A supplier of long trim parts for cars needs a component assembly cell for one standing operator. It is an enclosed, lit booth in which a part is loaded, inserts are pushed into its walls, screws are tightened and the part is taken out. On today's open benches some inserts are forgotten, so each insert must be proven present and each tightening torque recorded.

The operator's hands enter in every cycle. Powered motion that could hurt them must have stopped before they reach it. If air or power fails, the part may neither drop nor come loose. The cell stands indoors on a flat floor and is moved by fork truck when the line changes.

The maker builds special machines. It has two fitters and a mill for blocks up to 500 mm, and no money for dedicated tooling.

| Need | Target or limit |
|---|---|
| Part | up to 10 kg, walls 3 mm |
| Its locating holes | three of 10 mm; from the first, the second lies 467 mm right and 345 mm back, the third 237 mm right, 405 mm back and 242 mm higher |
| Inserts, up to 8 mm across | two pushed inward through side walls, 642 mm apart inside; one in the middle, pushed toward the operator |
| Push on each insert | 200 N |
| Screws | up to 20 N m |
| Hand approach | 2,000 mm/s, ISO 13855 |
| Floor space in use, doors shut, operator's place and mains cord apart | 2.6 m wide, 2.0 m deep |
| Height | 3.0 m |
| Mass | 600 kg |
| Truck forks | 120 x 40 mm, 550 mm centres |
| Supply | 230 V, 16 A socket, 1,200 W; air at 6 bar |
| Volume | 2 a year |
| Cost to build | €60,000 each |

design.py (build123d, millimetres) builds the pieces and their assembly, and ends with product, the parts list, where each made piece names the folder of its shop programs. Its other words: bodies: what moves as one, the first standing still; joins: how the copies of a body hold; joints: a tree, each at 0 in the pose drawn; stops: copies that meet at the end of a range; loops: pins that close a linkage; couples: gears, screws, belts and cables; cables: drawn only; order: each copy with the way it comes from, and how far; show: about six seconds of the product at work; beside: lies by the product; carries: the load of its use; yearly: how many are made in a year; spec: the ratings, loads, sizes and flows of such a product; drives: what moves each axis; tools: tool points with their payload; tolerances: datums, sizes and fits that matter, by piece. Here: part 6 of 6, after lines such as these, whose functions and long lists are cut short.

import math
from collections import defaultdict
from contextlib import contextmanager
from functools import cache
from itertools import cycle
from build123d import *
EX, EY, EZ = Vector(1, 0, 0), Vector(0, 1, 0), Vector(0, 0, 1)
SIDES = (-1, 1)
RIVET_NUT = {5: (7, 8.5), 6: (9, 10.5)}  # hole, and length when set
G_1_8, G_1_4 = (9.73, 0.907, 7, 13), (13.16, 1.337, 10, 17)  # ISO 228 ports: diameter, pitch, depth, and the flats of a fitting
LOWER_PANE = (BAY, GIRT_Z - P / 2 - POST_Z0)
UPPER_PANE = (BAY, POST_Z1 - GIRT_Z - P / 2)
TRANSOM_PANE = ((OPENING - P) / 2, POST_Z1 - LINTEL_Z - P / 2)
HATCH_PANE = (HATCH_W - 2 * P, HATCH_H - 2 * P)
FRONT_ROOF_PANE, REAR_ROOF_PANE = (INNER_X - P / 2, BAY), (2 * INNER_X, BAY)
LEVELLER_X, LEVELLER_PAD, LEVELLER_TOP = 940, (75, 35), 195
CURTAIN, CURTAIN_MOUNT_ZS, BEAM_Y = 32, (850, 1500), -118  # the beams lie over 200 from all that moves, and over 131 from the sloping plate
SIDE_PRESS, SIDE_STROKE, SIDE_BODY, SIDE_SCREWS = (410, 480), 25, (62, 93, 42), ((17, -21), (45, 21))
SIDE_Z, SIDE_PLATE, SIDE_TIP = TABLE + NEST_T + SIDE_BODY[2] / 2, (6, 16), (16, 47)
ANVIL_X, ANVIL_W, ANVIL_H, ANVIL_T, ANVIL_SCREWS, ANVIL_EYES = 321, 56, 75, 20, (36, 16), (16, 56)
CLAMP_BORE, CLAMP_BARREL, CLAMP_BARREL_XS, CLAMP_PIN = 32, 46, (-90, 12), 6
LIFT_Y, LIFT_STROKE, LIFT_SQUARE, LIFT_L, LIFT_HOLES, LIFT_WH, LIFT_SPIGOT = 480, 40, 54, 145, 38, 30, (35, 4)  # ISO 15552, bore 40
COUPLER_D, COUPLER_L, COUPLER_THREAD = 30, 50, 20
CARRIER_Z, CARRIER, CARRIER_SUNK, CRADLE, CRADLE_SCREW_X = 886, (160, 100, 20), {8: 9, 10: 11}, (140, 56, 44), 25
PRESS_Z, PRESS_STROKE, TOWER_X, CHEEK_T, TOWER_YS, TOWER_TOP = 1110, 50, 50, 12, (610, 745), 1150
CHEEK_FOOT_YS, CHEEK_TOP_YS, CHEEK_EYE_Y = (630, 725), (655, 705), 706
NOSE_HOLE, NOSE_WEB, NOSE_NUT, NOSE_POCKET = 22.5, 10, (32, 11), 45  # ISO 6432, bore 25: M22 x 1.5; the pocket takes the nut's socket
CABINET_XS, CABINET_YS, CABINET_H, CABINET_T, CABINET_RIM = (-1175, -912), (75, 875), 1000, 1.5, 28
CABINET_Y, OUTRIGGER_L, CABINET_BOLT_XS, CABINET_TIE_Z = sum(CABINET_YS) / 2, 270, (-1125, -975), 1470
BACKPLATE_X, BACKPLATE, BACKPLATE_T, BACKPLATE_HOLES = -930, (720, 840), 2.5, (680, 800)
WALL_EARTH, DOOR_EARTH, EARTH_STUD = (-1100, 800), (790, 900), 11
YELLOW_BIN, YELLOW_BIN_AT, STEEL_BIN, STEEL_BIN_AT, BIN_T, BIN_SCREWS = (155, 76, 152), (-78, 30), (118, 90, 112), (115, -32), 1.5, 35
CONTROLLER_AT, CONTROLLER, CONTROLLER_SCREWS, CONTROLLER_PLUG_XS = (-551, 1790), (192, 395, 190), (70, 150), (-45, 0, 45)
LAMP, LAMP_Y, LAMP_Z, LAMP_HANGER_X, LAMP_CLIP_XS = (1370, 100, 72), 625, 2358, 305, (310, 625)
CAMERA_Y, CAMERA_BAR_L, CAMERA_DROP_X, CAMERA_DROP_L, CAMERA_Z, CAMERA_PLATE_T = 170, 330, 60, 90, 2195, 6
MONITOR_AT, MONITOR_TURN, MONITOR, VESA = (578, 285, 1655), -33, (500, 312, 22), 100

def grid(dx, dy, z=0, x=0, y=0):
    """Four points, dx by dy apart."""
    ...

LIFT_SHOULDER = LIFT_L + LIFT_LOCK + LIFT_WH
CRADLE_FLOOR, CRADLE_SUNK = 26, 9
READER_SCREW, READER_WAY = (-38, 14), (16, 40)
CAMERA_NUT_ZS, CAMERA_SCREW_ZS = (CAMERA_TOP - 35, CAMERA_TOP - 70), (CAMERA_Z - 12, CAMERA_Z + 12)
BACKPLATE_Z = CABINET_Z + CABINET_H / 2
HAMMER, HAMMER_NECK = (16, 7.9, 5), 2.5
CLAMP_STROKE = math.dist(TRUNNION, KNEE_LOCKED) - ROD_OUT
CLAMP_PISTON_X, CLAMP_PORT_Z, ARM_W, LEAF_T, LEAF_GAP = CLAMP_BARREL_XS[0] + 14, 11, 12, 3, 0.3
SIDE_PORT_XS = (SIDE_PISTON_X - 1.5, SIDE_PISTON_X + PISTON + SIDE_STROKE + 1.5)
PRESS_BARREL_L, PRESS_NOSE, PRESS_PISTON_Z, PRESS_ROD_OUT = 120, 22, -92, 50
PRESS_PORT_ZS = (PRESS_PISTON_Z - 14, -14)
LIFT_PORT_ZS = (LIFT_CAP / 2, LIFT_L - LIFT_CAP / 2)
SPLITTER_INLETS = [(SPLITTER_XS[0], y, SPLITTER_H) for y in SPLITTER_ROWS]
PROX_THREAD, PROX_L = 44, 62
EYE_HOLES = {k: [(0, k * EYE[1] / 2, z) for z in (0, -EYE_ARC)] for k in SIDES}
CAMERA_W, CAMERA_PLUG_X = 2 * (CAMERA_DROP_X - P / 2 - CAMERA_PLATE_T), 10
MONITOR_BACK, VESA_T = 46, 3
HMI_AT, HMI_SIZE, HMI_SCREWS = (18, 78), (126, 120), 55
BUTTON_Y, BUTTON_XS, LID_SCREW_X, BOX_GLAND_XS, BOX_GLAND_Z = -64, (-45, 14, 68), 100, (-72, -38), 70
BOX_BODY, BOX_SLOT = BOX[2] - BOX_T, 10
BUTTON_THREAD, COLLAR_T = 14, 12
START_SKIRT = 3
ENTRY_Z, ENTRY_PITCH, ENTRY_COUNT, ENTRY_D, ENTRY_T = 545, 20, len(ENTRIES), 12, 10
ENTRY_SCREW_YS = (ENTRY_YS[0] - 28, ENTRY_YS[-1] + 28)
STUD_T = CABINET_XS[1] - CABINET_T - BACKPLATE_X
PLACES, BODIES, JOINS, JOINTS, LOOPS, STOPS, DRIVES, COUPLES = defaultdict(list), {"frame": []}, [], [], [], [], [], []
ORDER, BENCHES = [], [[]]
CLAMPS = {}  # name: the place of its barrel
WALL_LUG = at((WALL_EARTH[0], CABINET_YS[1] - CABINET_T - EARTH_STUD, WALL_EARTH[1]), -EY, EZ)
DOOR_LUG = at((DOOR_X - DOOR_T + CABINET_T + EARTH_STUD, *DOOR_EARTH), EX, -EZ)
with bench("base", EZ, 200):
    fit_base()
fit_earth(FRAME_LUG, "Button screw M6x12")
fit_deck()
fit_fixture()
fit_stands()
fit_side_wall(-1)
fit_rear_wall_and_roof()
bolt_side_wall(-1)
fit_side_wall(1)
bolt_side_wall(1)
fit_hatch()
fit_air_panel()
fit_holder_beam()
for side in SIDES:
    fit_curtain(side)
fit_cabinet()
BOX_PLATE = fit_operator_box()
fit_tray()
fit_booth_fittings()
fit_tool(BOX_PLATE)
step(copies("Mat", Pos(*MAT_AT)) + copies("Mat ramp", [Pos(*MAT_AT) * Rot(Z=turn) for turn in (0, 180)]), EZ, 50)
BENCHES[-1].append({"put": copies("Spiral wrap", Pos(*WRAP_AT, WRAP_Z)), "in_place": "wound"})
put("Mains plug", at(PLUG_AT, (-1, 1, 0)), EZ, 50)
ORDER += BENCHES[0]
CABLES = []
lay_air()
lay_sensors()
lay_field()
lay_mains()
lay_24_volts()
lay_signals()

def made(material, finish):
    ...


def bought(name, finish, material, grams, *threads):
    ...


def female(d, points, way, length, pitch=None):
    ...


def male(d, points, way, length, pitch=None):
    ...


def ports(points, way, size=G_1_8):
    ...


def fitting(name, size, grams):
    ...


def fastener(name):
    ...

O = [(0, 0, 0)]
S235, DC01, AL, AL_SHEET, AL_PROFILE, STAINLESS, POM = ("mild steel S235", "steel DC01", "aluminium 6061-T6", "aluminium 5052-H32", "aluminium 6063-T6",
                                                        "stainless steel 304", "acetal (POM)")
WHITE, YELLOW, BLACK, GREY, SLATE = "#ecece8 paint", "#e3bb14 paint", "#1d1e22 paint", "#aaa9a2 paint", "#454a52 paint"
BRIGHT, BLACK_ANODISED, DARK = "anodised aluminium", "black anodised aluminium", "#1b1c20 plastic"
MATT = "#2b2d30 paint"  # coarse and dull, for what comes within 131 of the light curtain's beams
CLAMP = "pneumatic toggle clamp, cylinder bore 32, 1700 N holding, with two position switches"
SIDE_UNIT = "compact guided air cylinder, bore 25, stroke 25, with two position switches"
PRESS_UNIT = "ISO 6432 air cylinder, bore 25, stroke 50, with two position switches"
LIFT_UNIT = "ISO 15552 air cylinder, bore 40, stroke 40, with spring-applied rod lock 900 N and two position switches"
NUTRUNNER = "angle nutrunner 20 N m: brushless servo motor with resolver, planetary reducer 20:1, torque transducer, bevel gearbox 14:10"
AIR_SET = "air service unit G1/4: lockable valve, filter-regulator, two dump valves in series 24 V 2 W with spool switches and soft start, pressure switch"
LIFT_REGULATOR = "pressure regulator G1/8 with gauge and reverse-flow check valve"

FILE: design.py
MANIFOLD = "valve manifold with six 5/3 spring-centred valves, exhaust centre, 24 V 1 W"
ENTRY = "split cable entry frame with 21 slit strain-relief grommets"
DOOR = "enclosure door 800 x 1000 with seal and quarter-turn lock"
CASTER, LEVELLER, HINGE = "swivel caster 100 mm, 200 kg", "levelling foot M16 x 160, pad 75", "hinge for 40 mm slot profile"
STACK, LUMINAIRE, MAT_NAME = "stack light 24 V 5 W, three tiers with sounder", "LED luminaire 24 V 40 W, IP65", "anti-fatigue mat with ramped borders"
TIGHTENER, START = "nutrunner controller 230 V 1000 W", "optical touch button 24 V with field cover"
CURTAIN_THREADS = female(6, [(0, 0, z) for z in CURTAIN_MOUNT_ZS], -EY, 10) + female(6, [(0, -CURTAIN, z) for z in CURTAIN_MOUNT_ZS], EY, 10)

MADE = {
    **dict.fromkeys(["Leg", "Long rail", "Low side rail", "Top side rail", "Front stub", "Knee", "Recess rail", "Deck bearer", "Fork pocket", "Outrigger",
                     "Tray arm", "Tray post", "Tray", "Foot plate", "Deck pad", "Lift shelf", "Holder plate", "Tool cup"], made(S235, MATT)),
    **dict.fromkeys(["Stand foot", "Stand tube", "Stand shelf", "Tee plate", "Cross plate", "Strap", "Guard packer", "Curtain bracket"], made(S235, BLACK)),
    **dict.fromkeys(["Sill rail", "Wall post", "Holder beam", "Holder arm", "Holder post"], made(AL_PROFILE, MATT)),
    **dict.fromkeys(["Eave rail", "Rear post", "Girt", "Short beam", "Roof beam", "Rear rail", "Jamb", "Lintel", "Mullion",
                     "Hatch stile", "Hatch rail", "Air rail", "Fixture bearer", "Camera bar", "Camera drop"], made(AL_PROFILE, BRIGHT)),
    **dict.fromkeys(["Lower panel", "Upper panel", "Transom panel", "Hatch panel", "Front roof panel", "Rear roof panel"], made("ABS", DARK)),
    **dict.fromkeys(["Left guard", "Right guard", "Screw bin floor", "Screw bin wall"], made(DC01, MATT)),
    **dict.fromkeys(["Left hood", "Right hood", "Lift guard", "Yellow bin floor", "Yellow bin wall"], made(DC01, YELLOW)),
    **dict.fromkeys(["Start bracket", "Lamp hanger", "Swivel bar", "Sensor bracket"], made(STAINLESS, "stainless steel")),
    "Deck": made(AL, MATT),
    **dict.fromkeys(["Tooling plate", "Riser", "Clamp bracket", "Swivel block", "Box plate", "Camera plate", "Cabinet spacer"], made(AL, BRIGHT)),
    **dict.fromkeys(["Support", "Lug post", "Slope arm", "Nest plate", "Top rest", "Front rest", "Anvil", "Locator", "Centre rest", "Hanger", "Carrier", "Cheek",
                     "Tower cap", "Guide block", "Ram"], made(AL, BLACK_ANODISED)),
    **dict.fromkeys(["Controller plate", "Air plate"], made(AL_SHEET, WHITE)),
    **dict.fromkeys(["Contact pad", "Cradle"], made(POM, DARK)),
    **dict.fromkeys(["Locating pin", "Diamond pin", "Side tip"], made("tool steel O1", "blackened steel")),
    **dict.fromkeys(["Lift bush", "Press bush"], made("phosphor bronze", "bronze")),
    "Document rack": made(DC01, SLATE),
    "Rack bar": made(S235, SLATE),
    "Sloping plate": made(AL_SHEET, BRIGHT),
    "Press tip": made(POM, "white plastic"),
    "Push rod": made("steel C45", "blackened steel"),
    "Backplate": made("galvanised steel DX51D", "zinc steel"),
    "Recess cover": made("PC", DARK),  # rubbed dull
}

MADE["Anvil"] = {**MADE["Anvil"], "threads": female(12, [(0, k * ANVIL_EYES[0], ANVIL_EYES[1]) for k in SIDES], -EX, ANVIL_T, 1)}
MADE["Cheek"] = {**MADE["Cheek"], "threads": female(12, [(CHEEK_EYE_Y, PRESS_Z, CHEEK_T / 2)], -EZ, CHEEK_T, 1)}

BOUGHT = {
    **{name: fastener(name) for name in PLACES if " screw " in name},
    "Nut M8": {"bought": "ISO4032 M8"}, "Nut M16": {"bought": "ISO4032 M16"}, "Thin nut M10": {"bought": "ISO4035 M10x1.25"},
    "Thin nut M12": {"bought": "ISO4035 M12x1"}, "Dowel": {"bought": "ISO2338 8x24"}, "Washer": {"bought": "ISO7089 M6"}, "Small washer": {"bought": "ISO7089 M5"},
    "Small dowel": {"bought": "ISO2338 6x20"}, "Nut M6": {"bought": "ISO4032 M6"},
    "Wide washer": bought("large washer ISO 7093, M6", "zinc steel", "steel", 2.8),
    "Spiral wrap": bought("spiral cable wrap 12 mm", "white plastic", "LDPE", 4),
    "Heavy washer": bought("heavy washer DIN 6340, M8", "blackened steel", "steel", 11), "Bar washer": bought("heavy washer DIN 6340, M10", "blackened steel", "steel", 16),
    "Dog screw": bought("set screw with dog point ISO 4028, M8 x 12", "blackened steel", "steel", 3, male(8, O, -EZ, 8)),
    "Brake screw": bought("set screw M8 x 10 with brass pad", "blackened steel", "steel", 3, male(8, O, -EZ, 10)),
    "Tie base": bought("self-adhesive base for a cable tie, 28 square", "grey plastic", "PA6", 2),
    **{f"Rivet nut M{size}": bought(f"knurled rivet nut M{size} with flush head", "zinc steel", "steel", grams, female(size, [(0, 0, -RIVET_NUT[size][1])], EZ, 1.2 * size))
       for size, grams in ((5, 1.1), (6, 2.7))},
    "Toothed washer": bought("serrated lock washer DIN 6798 A, M6", "zinc steel", "spring steel", 0.35),
    "Hammer nut": bought("hammer nut M6, slot 8", "zinc steel", "steel", 4.5, female(6, [(0, 0, HAMMER_NECK)], -EZ, HAMMER_NECK + HAMMER[2])),
    "Angle bracket": bought("angle bracket for 40 x 40 slot profile", "aluminium", "aluminium", 28),
    "End cap": bought("ribbed end cap for 40 x 40 slot profile", DARK, "PA6", 8),
    "Outrigger plug": bought("ribbed plug for 50 x 75 tube", "white plastic", "LDPE", 18), "Post plug": bought("ribbed plug for 60 x 60 tube", "white plastic", "LDPE", 17),
    "Eye bolt": bought("lifting eye bolt DIN 580 M10", "zinc steel", "steel", 110, male(10, O, -EZ, 16)),
    "Deck bush": bought("snap-in cable bush for a 56 mm hole in 10 mm plate", DARK, "PA6", 6),
    "Table bush": bought("snap-in cable bush for a 56 mm hole in 15 mm plate", DARK, "PA6", 7),
    "Grommet": bought("snap-in grommet for an 18 mm hole in 10 mm plate", DARK, "PA6", 1.3),
    "Cable clip": bought("screw-on strain-relief clip for 10 to 11 mm cable or hose", DARK, "PA6", 7),
    "Cable gland": bought("cable gland M20 x 1.5 with strain relief", "grey plastic", "PA6", 12, male(20, O, -EZ, 8, 1.5)),
    "Gland nut": bought("gland lock nut M20 x 1.5", "grey plastic", "PA6", 3, female(20, O, EZ, 5, 1.5)),
    "Button nut": bought("panel nut M30 x 1.5", DARK, "PA6", 5, female(30, O, EZ, 6, 1.5)),
    **{f"{name} gasket": bought(f"self-adhesive EPDM foam strip 16 x 3.2, round {pane[0]:.0f} x {pane[1]:.0f}", "black rubber", "foam", round(sum(pane) / 65))
       for name, pane in (("Lower", LOWER_PANE), ("Upper", UPPER_PANE), ("Transom", TRANSOM_PANE), ("Hatch", HATCH_PANE),
                          ("Front roof", FRONT_ROOF_PANE), ("Rear roof", REAR_ROOF_PANE))},
    "Caster plate": bought(CASTER, "zinc steel", "steel", 250), "Caster fork": bought(CASTER, "zinc steel", "steel", 420),
    "Caster wheel": bought(CASTER, "#55585c plastic", "PA6", 260),
    "Leveller pad": bought(LEVELLER, DARK, "PA6-GF30", 150),
    "Leveller stud": bought(LEVELLER, "zinc steel", "steel", 280, male(16, [(0, 0, LEVELLER_TOP)], -EZ, LEVELLER_TOP - LEVELLER_PAD[1] - 10)),
    "Hinge frame leaf": bought(HINGE, BLACK, "zinc", 90), "Hinge door leaf": bought(HINGE, BLACK, "zinc", 80),
    "Hatch handle": bought("bow handle, 120 centres", DARK, "PA6-GF30", 60),
    "Hatch switch": bought("coded safety switch 24 V, two channels, with 60 N magnetic latch", DARK, "PBT-GF30", 90),
    "Hatch actuator": bought("coded magnetic actuator for a safety switch", DARK, "PBT-GF30", 80),
    "Speed controller": fitting("meter-in speed controller G1/8 with free exhaust", G_1_8, 30),
    "Lift speed controller": fitting("dual speed controller G1/4, meter-in and meter-out", G_1_4, 44),
    "Quick-exhaust valve": fitting("quick-exhaust valve G1/8 with silencer", G_1_8, 38),
    "Nose nut": bought("mounting nut M22 x 1.5 for an ISO 6432 cylinder", "zinc steel", "steel", 42, female(22, O, EZ, NOSE_NUT[1], 1.5)),
    "Clamp base": bought(CLAMP, "zinc steel", "steel", 370), "Clamp lever": bought(CLAMP, "zinc steel", "steel", 55),
    "Clamp link": bought(CLAMP, "zinc steel", "steel", 20), "Clamp arm": bought(CLAMP, "zinc steel", "steel", 190),
    "Clamp tip": bought(CLAMP, "#d8323a rubber", "rubber CR", 12), "Clamp rod": bought(CLAMP, "chrome", "steel", 160),
    "Clamp barrel": bought(CLAMP, "#e6e6e4 paint", "aluminium", 300, ports([(CLAMP_BARREL_XS[0], 0, k * CLAMP_PORT_Z) for k in SIDES], EX)),
    "Side cylinder": bought(SIDE_UNIT, BRIGHT, "aluminium", 520, ports([(x, 0, SIDE_BODY[2]) for x in SIDE_PORT_XS], -EZ)),
    "Side slide": bought(SIDE_UNIT, "nickel", "steel", 440, male(6, [(SIDE_PLATE[1], 0, SIDE_BODY[2] / 2)], EX, 10)),
    "Press cylinder": bought(PRESS_UNIT, BLACK_ANODISED, "aluminium", 200, male(22, O, EZ, PRESS_NOSE, 1.5), ports([(0, 15, z) for z in PRESS_PORT_ZS], -EY)),
    "Press piston": bought(PRESS_UNIT, "chrome", "steel", 110, male(10, [(0, 0, PRESS_ROD_OUT)], -EZ, 22, 1.25)),
    "Lift cylinder": bought(LIFT_UNIT, BLACK_ANODISED, "aluminium", 1250, female(6, grid(LIFT_HOLES, LIFT_HOLES), EZ, 16),
                            ports([(0, LIFT_SQUARE / 2, z) for z in LIFT_PORT_ZS], -EY, G_1_4)),
    "Lift piston": bought(LIFT_UNIT, "chrome", "steel", 385, male(12, [(0, 0, LIFT_SHOULDER)], EZ, 24, 1.25)),
    "Lift rod": bought("hardened ground shaft 16 h6 x 110, one end tapped M8", "chrome", "steel", 165, female(8, O, EZ, 22)),
    "Rod coupler": bought("self-aligning rod coupler M10, 2 mm radial and 4 degrees of play", "zinc steel", "steel", 190,
                          male(10, O, -EZ, COUPLER_THREAD), female(10, [(0, 0, COUPLER_L)], -EZ, COUPLER_THREAD)),
    "Press rod": bought("hardened ground shaft 12 h6 x 115, one end tapped M6", "chrome", "steel", 98, female(6, O, EZ, 16.5)),
    "Air splitter": bought("two-circuit air distribution block, 2 inlets G1/8, 2 x 3 push-in ports 6 mm", BRIGHT, "aluminium", 190, ports(SPLITTER_INLETS, -EZ)),
    "Air unit": bought(AIR_SET, "#c9cbcc paint", "aluminium", 1300), "Filter knob": bought(AIR_SET, "#1f6fc0 plastic", "ABS", 30),
    "Shut-off knob": bought(AIR_SET, "red plastic", "ABS", 15), "Dump solenoid": bought(AIR_SET, DARK, "PA6", 80), "Pressure switch": bought(AIR_SET, DARK, "PA6", 60),
    "Lift regulator": bought(LIFT_REGULATOR, "#3a3d42 paint", "aluminium", 240), "Regulator knob": bought(LIFT_REGULATOR, "#1f6fc0 plastic", "ABS", 25),
    "Valve manifold": bought(MANIFOLD, BRIGHT, "aluminium", 1400), "Valve": bought(MANIFOLD, "#8d9094 paint", "aluminium", 170),
    "Presence sensor": bought("presence sensor M12, 24 V PNP", "nickel", "brass", 30, male(12, O, -EZ, PROX_THREAD, 1)),
    "Curtain sender": bought("safety light curtain sender 24 V 5 W, type 4, 14 mm resolution, 880 high, 12 ms", YELLOW, "aluminium", 1250, CURTAIN_THREADS),
    "Curtain receiver": bought("safety light curtain receiver 24 V 5 W, type 4, 14 mm resolution, 880 high, 12 ms", YELLOW, "aluminium", 1250, CURTAIN_THREADS),
    "Vision sensor": bought("vision sensor 24 V 6 W", BLACK, "aluminium", 220, *[female(5, EYE_HOLES[k], EY * -k, 10) for k in SIDES]),
    "IO block": bought("fieldbus I/O block 24 V 3 W, 14 M12 sockets", DARK, "PBT-GF30", 650),
    "Lamp housing": bought(LUMINAIRE, "#dcdee0 plastic", "PC", 1500, female(6, [(k * LAMP_HANGER_X, 0, 0) for k in SIDES], -EZ, 10)),
    "Lamp diffuser": bought(LUMINAIRE, "white plastic", "PC", 550),
    "Camera": bought("inspection camera with lens, 5 W, powered over Ethernet", BLACK, "aluminium", 380, female(4, [(CAMERA_W / 2, 0, z - CAMERA_Z) for z in CAMERA_SCREW_ZS], -EX, 9)),
    "Stack light": bought(STACK, DARK, "PC", 300, male(6, O, -EZ, 9)), "Clear lens": bought(STACK, "#e4e4e8 plastic", "PC", 20), "Red lens": bought(STACK, "#e5352b plastic", "PC", 20),
    "Monitor": bought("22 inch monitor 24 V 20 W", DARK, "ABS", 2800, female(4, grid(VESA, VESA, -MONITOR_BACK), EZ, 10)),
    "Monitor arm": bought("monitor wall arm, VESA 100, with locking joints", BLACK, "aluminium", 1100),
    "Tool controller": bought(TIGHTENER, "#3b3f48 plastic", "aluminium", 10500, female(6, grid(2 * CONTROLLER_SCREWS[0], 2 * CONTROLLER_SCREWS[1]), EZ, 13)),
    "Controller screen": bought(TIGHTENER, "#e8f1f4 plastic", "glass", 90), "Controller knob": bought(TIGHTENER, "#b02a48 plastic", "PA6", 20),
    "Outlet box": bought("socket outlet box 230 V 16 A", "#c4cacc paint", "aluminium", 380),
    "Corner duct": bought("slotted wiring duct 50 x 60 x 1690 with lid, on self-adhesive foam tape", "#9aa3ad plastic", "PVC", 750),
    "Top duct": bought("slotted wiring duct 50 x 60 x 915 with lid, on self-adhesive foam tape", "#9aa3ad plastic", "PVC", 400),
    "Panel duct": bought("slotted wiring duct 40 x 70 x 600 with lid, on self-adhesive foam tape", "#9aa3ad plastic", "PVC", 240),
    "Riser duct": bought("slotted wiring duct 40 x 70 x 760 with lid, on self-adhesive foam tape", "#9aa3ad plastic", "PVC", 300),
    "Document pocket": bought("self-adhesive document pocket A4", "clear", "acrylic", 380),
    "Sleeve": bought("self-adhesive sleeve for an A4 work instruction", "white plastic", "PVC", 30),
    "Mat": bought(MAT_NAME, "#2c2d30 rubber", "foam", 6000), "Mat ramp": bought(MAT_NAME, "#dcd01e rubber", "foam", 900),
    "Mains plug": bought("mains plug 230 V 16 A with cord grip", DARK, "PA6", 140),
    "Operator box": bought("steel junction box 230 x 310 x 150", "#b4b3b2 paint", "steel", 2900, female(5, [(LID_SCREW_X, 0, BOX_BODY)], -EZ, 12)),
    "Operator lid": bought("lid of a steel junction box 230 x 310", "#b4b3b2 paint", "steel", 900),
    "Touch panel": bought("4 inch touch panel 24 V 4 W", "#59647a plastic", "PC", 350, female(4, [(k * (HMI_SCREWS + 1), 0, 0) for k in SIDES], EZ, 7.5)),
    "Stop button": bought("emergency stop button 22 mm", "#e02a35 plastic", "PA6", 40, male(22, O, -EZ, BUTTON_THREAD, 1.5)),
    "Stop collar": bought("yellow collar for an emergency stop button", "#e3bb14 plastic", "PA6", 12),
    "Push button": bought("push button 22 mm", DARK, "PA6", 18, male(22, O, -EZ, BUTTON_THREAD, 1.5)),
    "Contact block": bought("two-channel contact block 24 V with mounting ring", DARK, "PA6", 35, female(22, O, -EZ, BUTTON_THREAD, 1.5)),
    "Start cover": bought(START, "#ecdc3c plastic", "PP", 80), "Start button": bought(START, DARK, "PBT-GF30", 120, male(30, O, -EZ, 26 - START_SKIRT, 1.5)),
    "Code reader": bought("code reader 24 V 3 W", DARK, "ABS", 190, female(5, [(0, 0, READER_SCREW[1] - BIN_T)], EY, 12)),
    "Cabinet": bought("steel enclosure 800 x 1000 x 260", GREY, "steel", 22000,
                      female(6, [(BACKPLATE_X, y, z) for y, z, _ in grid(*BACKPLATE_HOLES, 0, CABINET_Y, BACKPLATE_Z)], EX, STUD_T - 1),
                      female(6, [WALL_LUG.position], EY, EARTH_STUD - 1)),
    "Cabinet door": bought(DOOR, GREY, "steel", 10200, female(6, [DOOR_LUG.position], -EX, EARTH_STUD - 1)),
    "Cabinet seal": bought(DOOR, "black rubber", "foam", 200), "Cabinet lock": bought(DOOR, BLACK, "zinc", 60),
    "Entry plate": bought(ENTRY, "grey plastic", "PA6", 125, female(5, [(CABINET_XS[1], y, ENTRY_Z) for y in ENTRY_SCREW_YS], EX, ENTRY_T)),
    "Entry bar": bought(ENTRY, "grey plastic", "PA6", 95),
    "Isolator handle": bought("lockable handle for a main switch", "red plastic", "PA6", 60, male(22, O, -EZ, BUTTON_THREAD, 1.5)),
    "Isolator": bought("main switch 230 V 25 A, two poles", "grey plastic", "PA6", 160, female(22, O, -EZ, BUTTON_THREAD, 1.5)),
    "Earth lug": bought("ring cable lug M6 for 4 to 6 mm2", "tin", "copper", 3),
    "DIN rail": bought("top-hat rail 35 x 7.5 x 580", "zinc steel", "steel", 200),
    "RCBO": bought("residual-current circuit breaker 230 V 10 A, 30 mA, two poles", "white plastic", "PA6", 240),
    "Vision PC": bought("fanless industrial PC 24 V 25 W for a top-hat rail", BLACK, "aluminium", 700),
    "Breaker": bought("circuit breaker 230 V 10 A, two poles", "white plastic", "PA6", 230),
    "Circuit protector": bought("electronic circuit protector 24 V, eight channels, each set from 1 to 4 A", "grey plastic", "PC", 200),
    "Power supply": bought("power supply 230 V to 24 V 10 A", BRIGHT, "aluminium", 900),
    "Contactor": bought("safety contactor 24 V coil, 12 A, with mirror contact", "#d5d6d2 plastic", "PA6", 480),
    "Network switch": bought("industrial Ethernet switch 24 V 10 W, with power over Ethernet", "#2c5a8c paint", "aluminium", 380),
    "PLC": bought("PLC 24 V 10 W with fieldbus master", "#3d4248 plastic", "PC", 620),
    "Safety controller": bought("safety controller 24 V 6 W, 10 ms", "#e3bb14 plastic", "PC", 420),
    "Relay board": bought("relay board 24 V, sixteen relays with diodes", "#2f7a45 plastic", "FR4", 300),
    "Terminal strip": bought("terminal strip, six groups of four terminals, with jumper bars for 24 V and 0 V", "grey plastic", "PA6", 230),
    "Mains terminals": bought("terminal strip 230 V, six terminals 4 mm2", "grey plastic", "PA6", 70),
    "Return terminals": bought("terminal strip for 0 V, eleven terminals with a jumper bar", "#2c5a8c plastic", "PA6", 100),
    "Earth terminals": bought("earth terminal block, eight ways", "#7fb23a plastic", "PA6", 130),
    "Tool head": bought(NUTRUNNER, "blackened steel", "steel", 300), "Tool handle": bought(NUTRUNNER, "#2a2b30 plastic", "aluminium", 330),
    "Tool transducer": bought(NUTRUNNER, "#55575c paint", "steel", 130), "Tool reducer": bought(NUTRUNNER, "steel", "steel", 170),
    "Tool front band": bought(NUTRUNNER, "#e8a51c plastic", "PA6", 3), "Tool rear band": bought(NUTRUNNER, "#e8a51c plastic", "PA6", 3),
    "Tool stator": bought(NUTRUNNER, "copper", "steel", 300), "Tool rotor": bought(NUTRUNNER, "steel", "steel", 210),
    "Tool resolver": bought(NUTRUNNER, "copper", "steel", 40), "Tool board": bought(NUTRUNNER, "#2f7a45 plastic", "FR4", 6),
    "Tool bearing": bought(NUTRUNNER, "steel", "steel", 4), "Tool seal": bought(NUTRUNNER, "black rubber", "rubber NBR", 1),
    "Tool pinion": bought(NUTRUNNER, "steel", "steel", 120), "Tool spindle": bought(NUTRUNNER, "steel", "steel", 170),
    "Bit socket": bought("bit socket, 3/8 inch square drive, 6 mm hexagon", "blackened steel", "steel", 70),
    "Socket pin": bought("spring pin ISO 8752, 3 x 18", "blackened steel", "spring steel", 0.7),
}

PRESSES = {"left press": SIDE_STROKE, "right press": SIDE_STROKE, "centre press": PRESS_STROKE}

product = {
    "name": "Robotic component assembly cell",
    "yearly": 2,
    "pieces": {**{name: {"folder": name.lower().replace(" ", "_"), **piece} for name, piece in MADE.items()}, **BOUGHT},
    "bodies": BODIES,
    "joins": JOINS,
    "joints": JOINTS,
    "stops": STOPS,
    "loops": LOOPS,
    "couples": COUPLES,
    "drives": DRIVES,
    "tools": [{"on": "Cradle-1", "at": [0, LIFT_Y, CARRIER_Z + CARRIER[2] + CRADLE_FLOOR], "payload_kg": 10}],
    # The tower and the anvils are set true, and their dowel holes then reamed through both pieces
    "tolerances": {"together": [["Tooling plate", "Cheek"], ["Cheek", "Guide block"], ["Cheek", "Tower cap"], ["Nest plate", "Anvil"]]},
    # Rails, and what they feed:
    #   230 V 16 A, in 2.5 mm2, from the plug through the main switch: the RCBO (10 A, 30 mA), two contactors in series, outlet box, nutrunner
    #     controller (1000 W peak, capped at 900 W in its settings); the breaker (10 A), power supply. Earth, from the cord to the earth terminals, and from there each by its own
    #     lead: cabinet, door, backplate, base frame, booth frame (4 mm2, on lugs), outlet, power supply, 0 V.
    #   24 V 10 A (200 W in all), from the power supply through the protector's channels, and back by the return terminals: 1 PLC and touch panel
    #     (1 A); 2 safety controller (2 A); 3 vision PC (2 A); 4 switch and camera (1 A); 5 relay board and stack light (1 A); 6 front strip (3 A):
    #     start button, code reader, curtain, two I/O blocks with their sensors; 7 rear strip (4 A): spool, pressure and hatch switches, lamp, monitor.
    #   Safe 24 V, from the safety controller: each contactor's coil, each dump valve, and the relays of the manifold's twelve solenoids. Its inputs:
    #     emergency stop, curtain receiver and hatch switch in two channels each, the dump valves' spool switches, the contactors' mirror contacts.
    #     Only the emergency stop opens the contactors, so that the nutrunner works while the operator reaches in.
    #   A stop: the valves spring to centre and vent their lines, and both dump valves vent the supply, as the lockable valve does. Either way empties
    #     every cylinder, and springs shut the lift's rod lock. The front clamps come nearest, 203 behind the beams; the left one has the longest line.
    #     Curtain 12, controller 10, valve 15, and 45 for that line to fall to 1 bar through its quick-exhaust valve make 82 ms; with a valve stuck,
    #     dump valve 25 and line 48 make 95 ms. At 2000 mm/s (ISO 13855) a hand gets 190 past the beams.
    #   Air, 6 bar set to 5: valves 1 and 2 right clamps and press, 3 centre press, 4 lift, 5 and 6 left press and clamps; the gallery opens the rod lock.
    #   Nutrunner motor, resolver and transducer: the controller's servo drive, by the tool cable.
    #   PLC: start button, code reader and pressure switch; the trunks of the I/O blocks, which take the cylinder switches, presence and vision sensors
    #     of their side, the left one also the camera's trigger; the relay board, and from it valves and stack light.
    #     It shuts the clamps only with the lift down, and lifts only with all open.
    #   Ethernet, plug to plug at the switch: camera, nutrunner controller, PLC, vision PC. The vision PC feeds the monitor by its video lead.
    "cables": CABLES,
    "order": ORDER,
    "show": [{"move": dict.fromkeys(CLAMPS, CLAMP_STROKE), "seconds": 1},
             {"move": PRESSES, "seconds": 0.8},
             {"move": dict.fromkeys(PRESSES, 0), "seconds": 0.8},
             {"move": {"tool spindle": 1440}, "seconds": 1, "steady": True},
             {"move": dict.fromkeys(CLAMPS, 0), "seconds": 1},
             {"move": {"lift": LIFT_STROKE}, "seconds": 0.8},
             {"move": {"lift": 0}, "seconds": 0.8}],
    "carries": [{"on": ["Cradle-1"], "newtons": 100}],
    "beside": ["Mat-1", "Mat ramp-1", "Mat ramp-2"],  # the mat and its two borders are sold as one, and lie loose on the floor
    "spec": {"grams": 520000, "volts": 230, "watts": 1200},
}
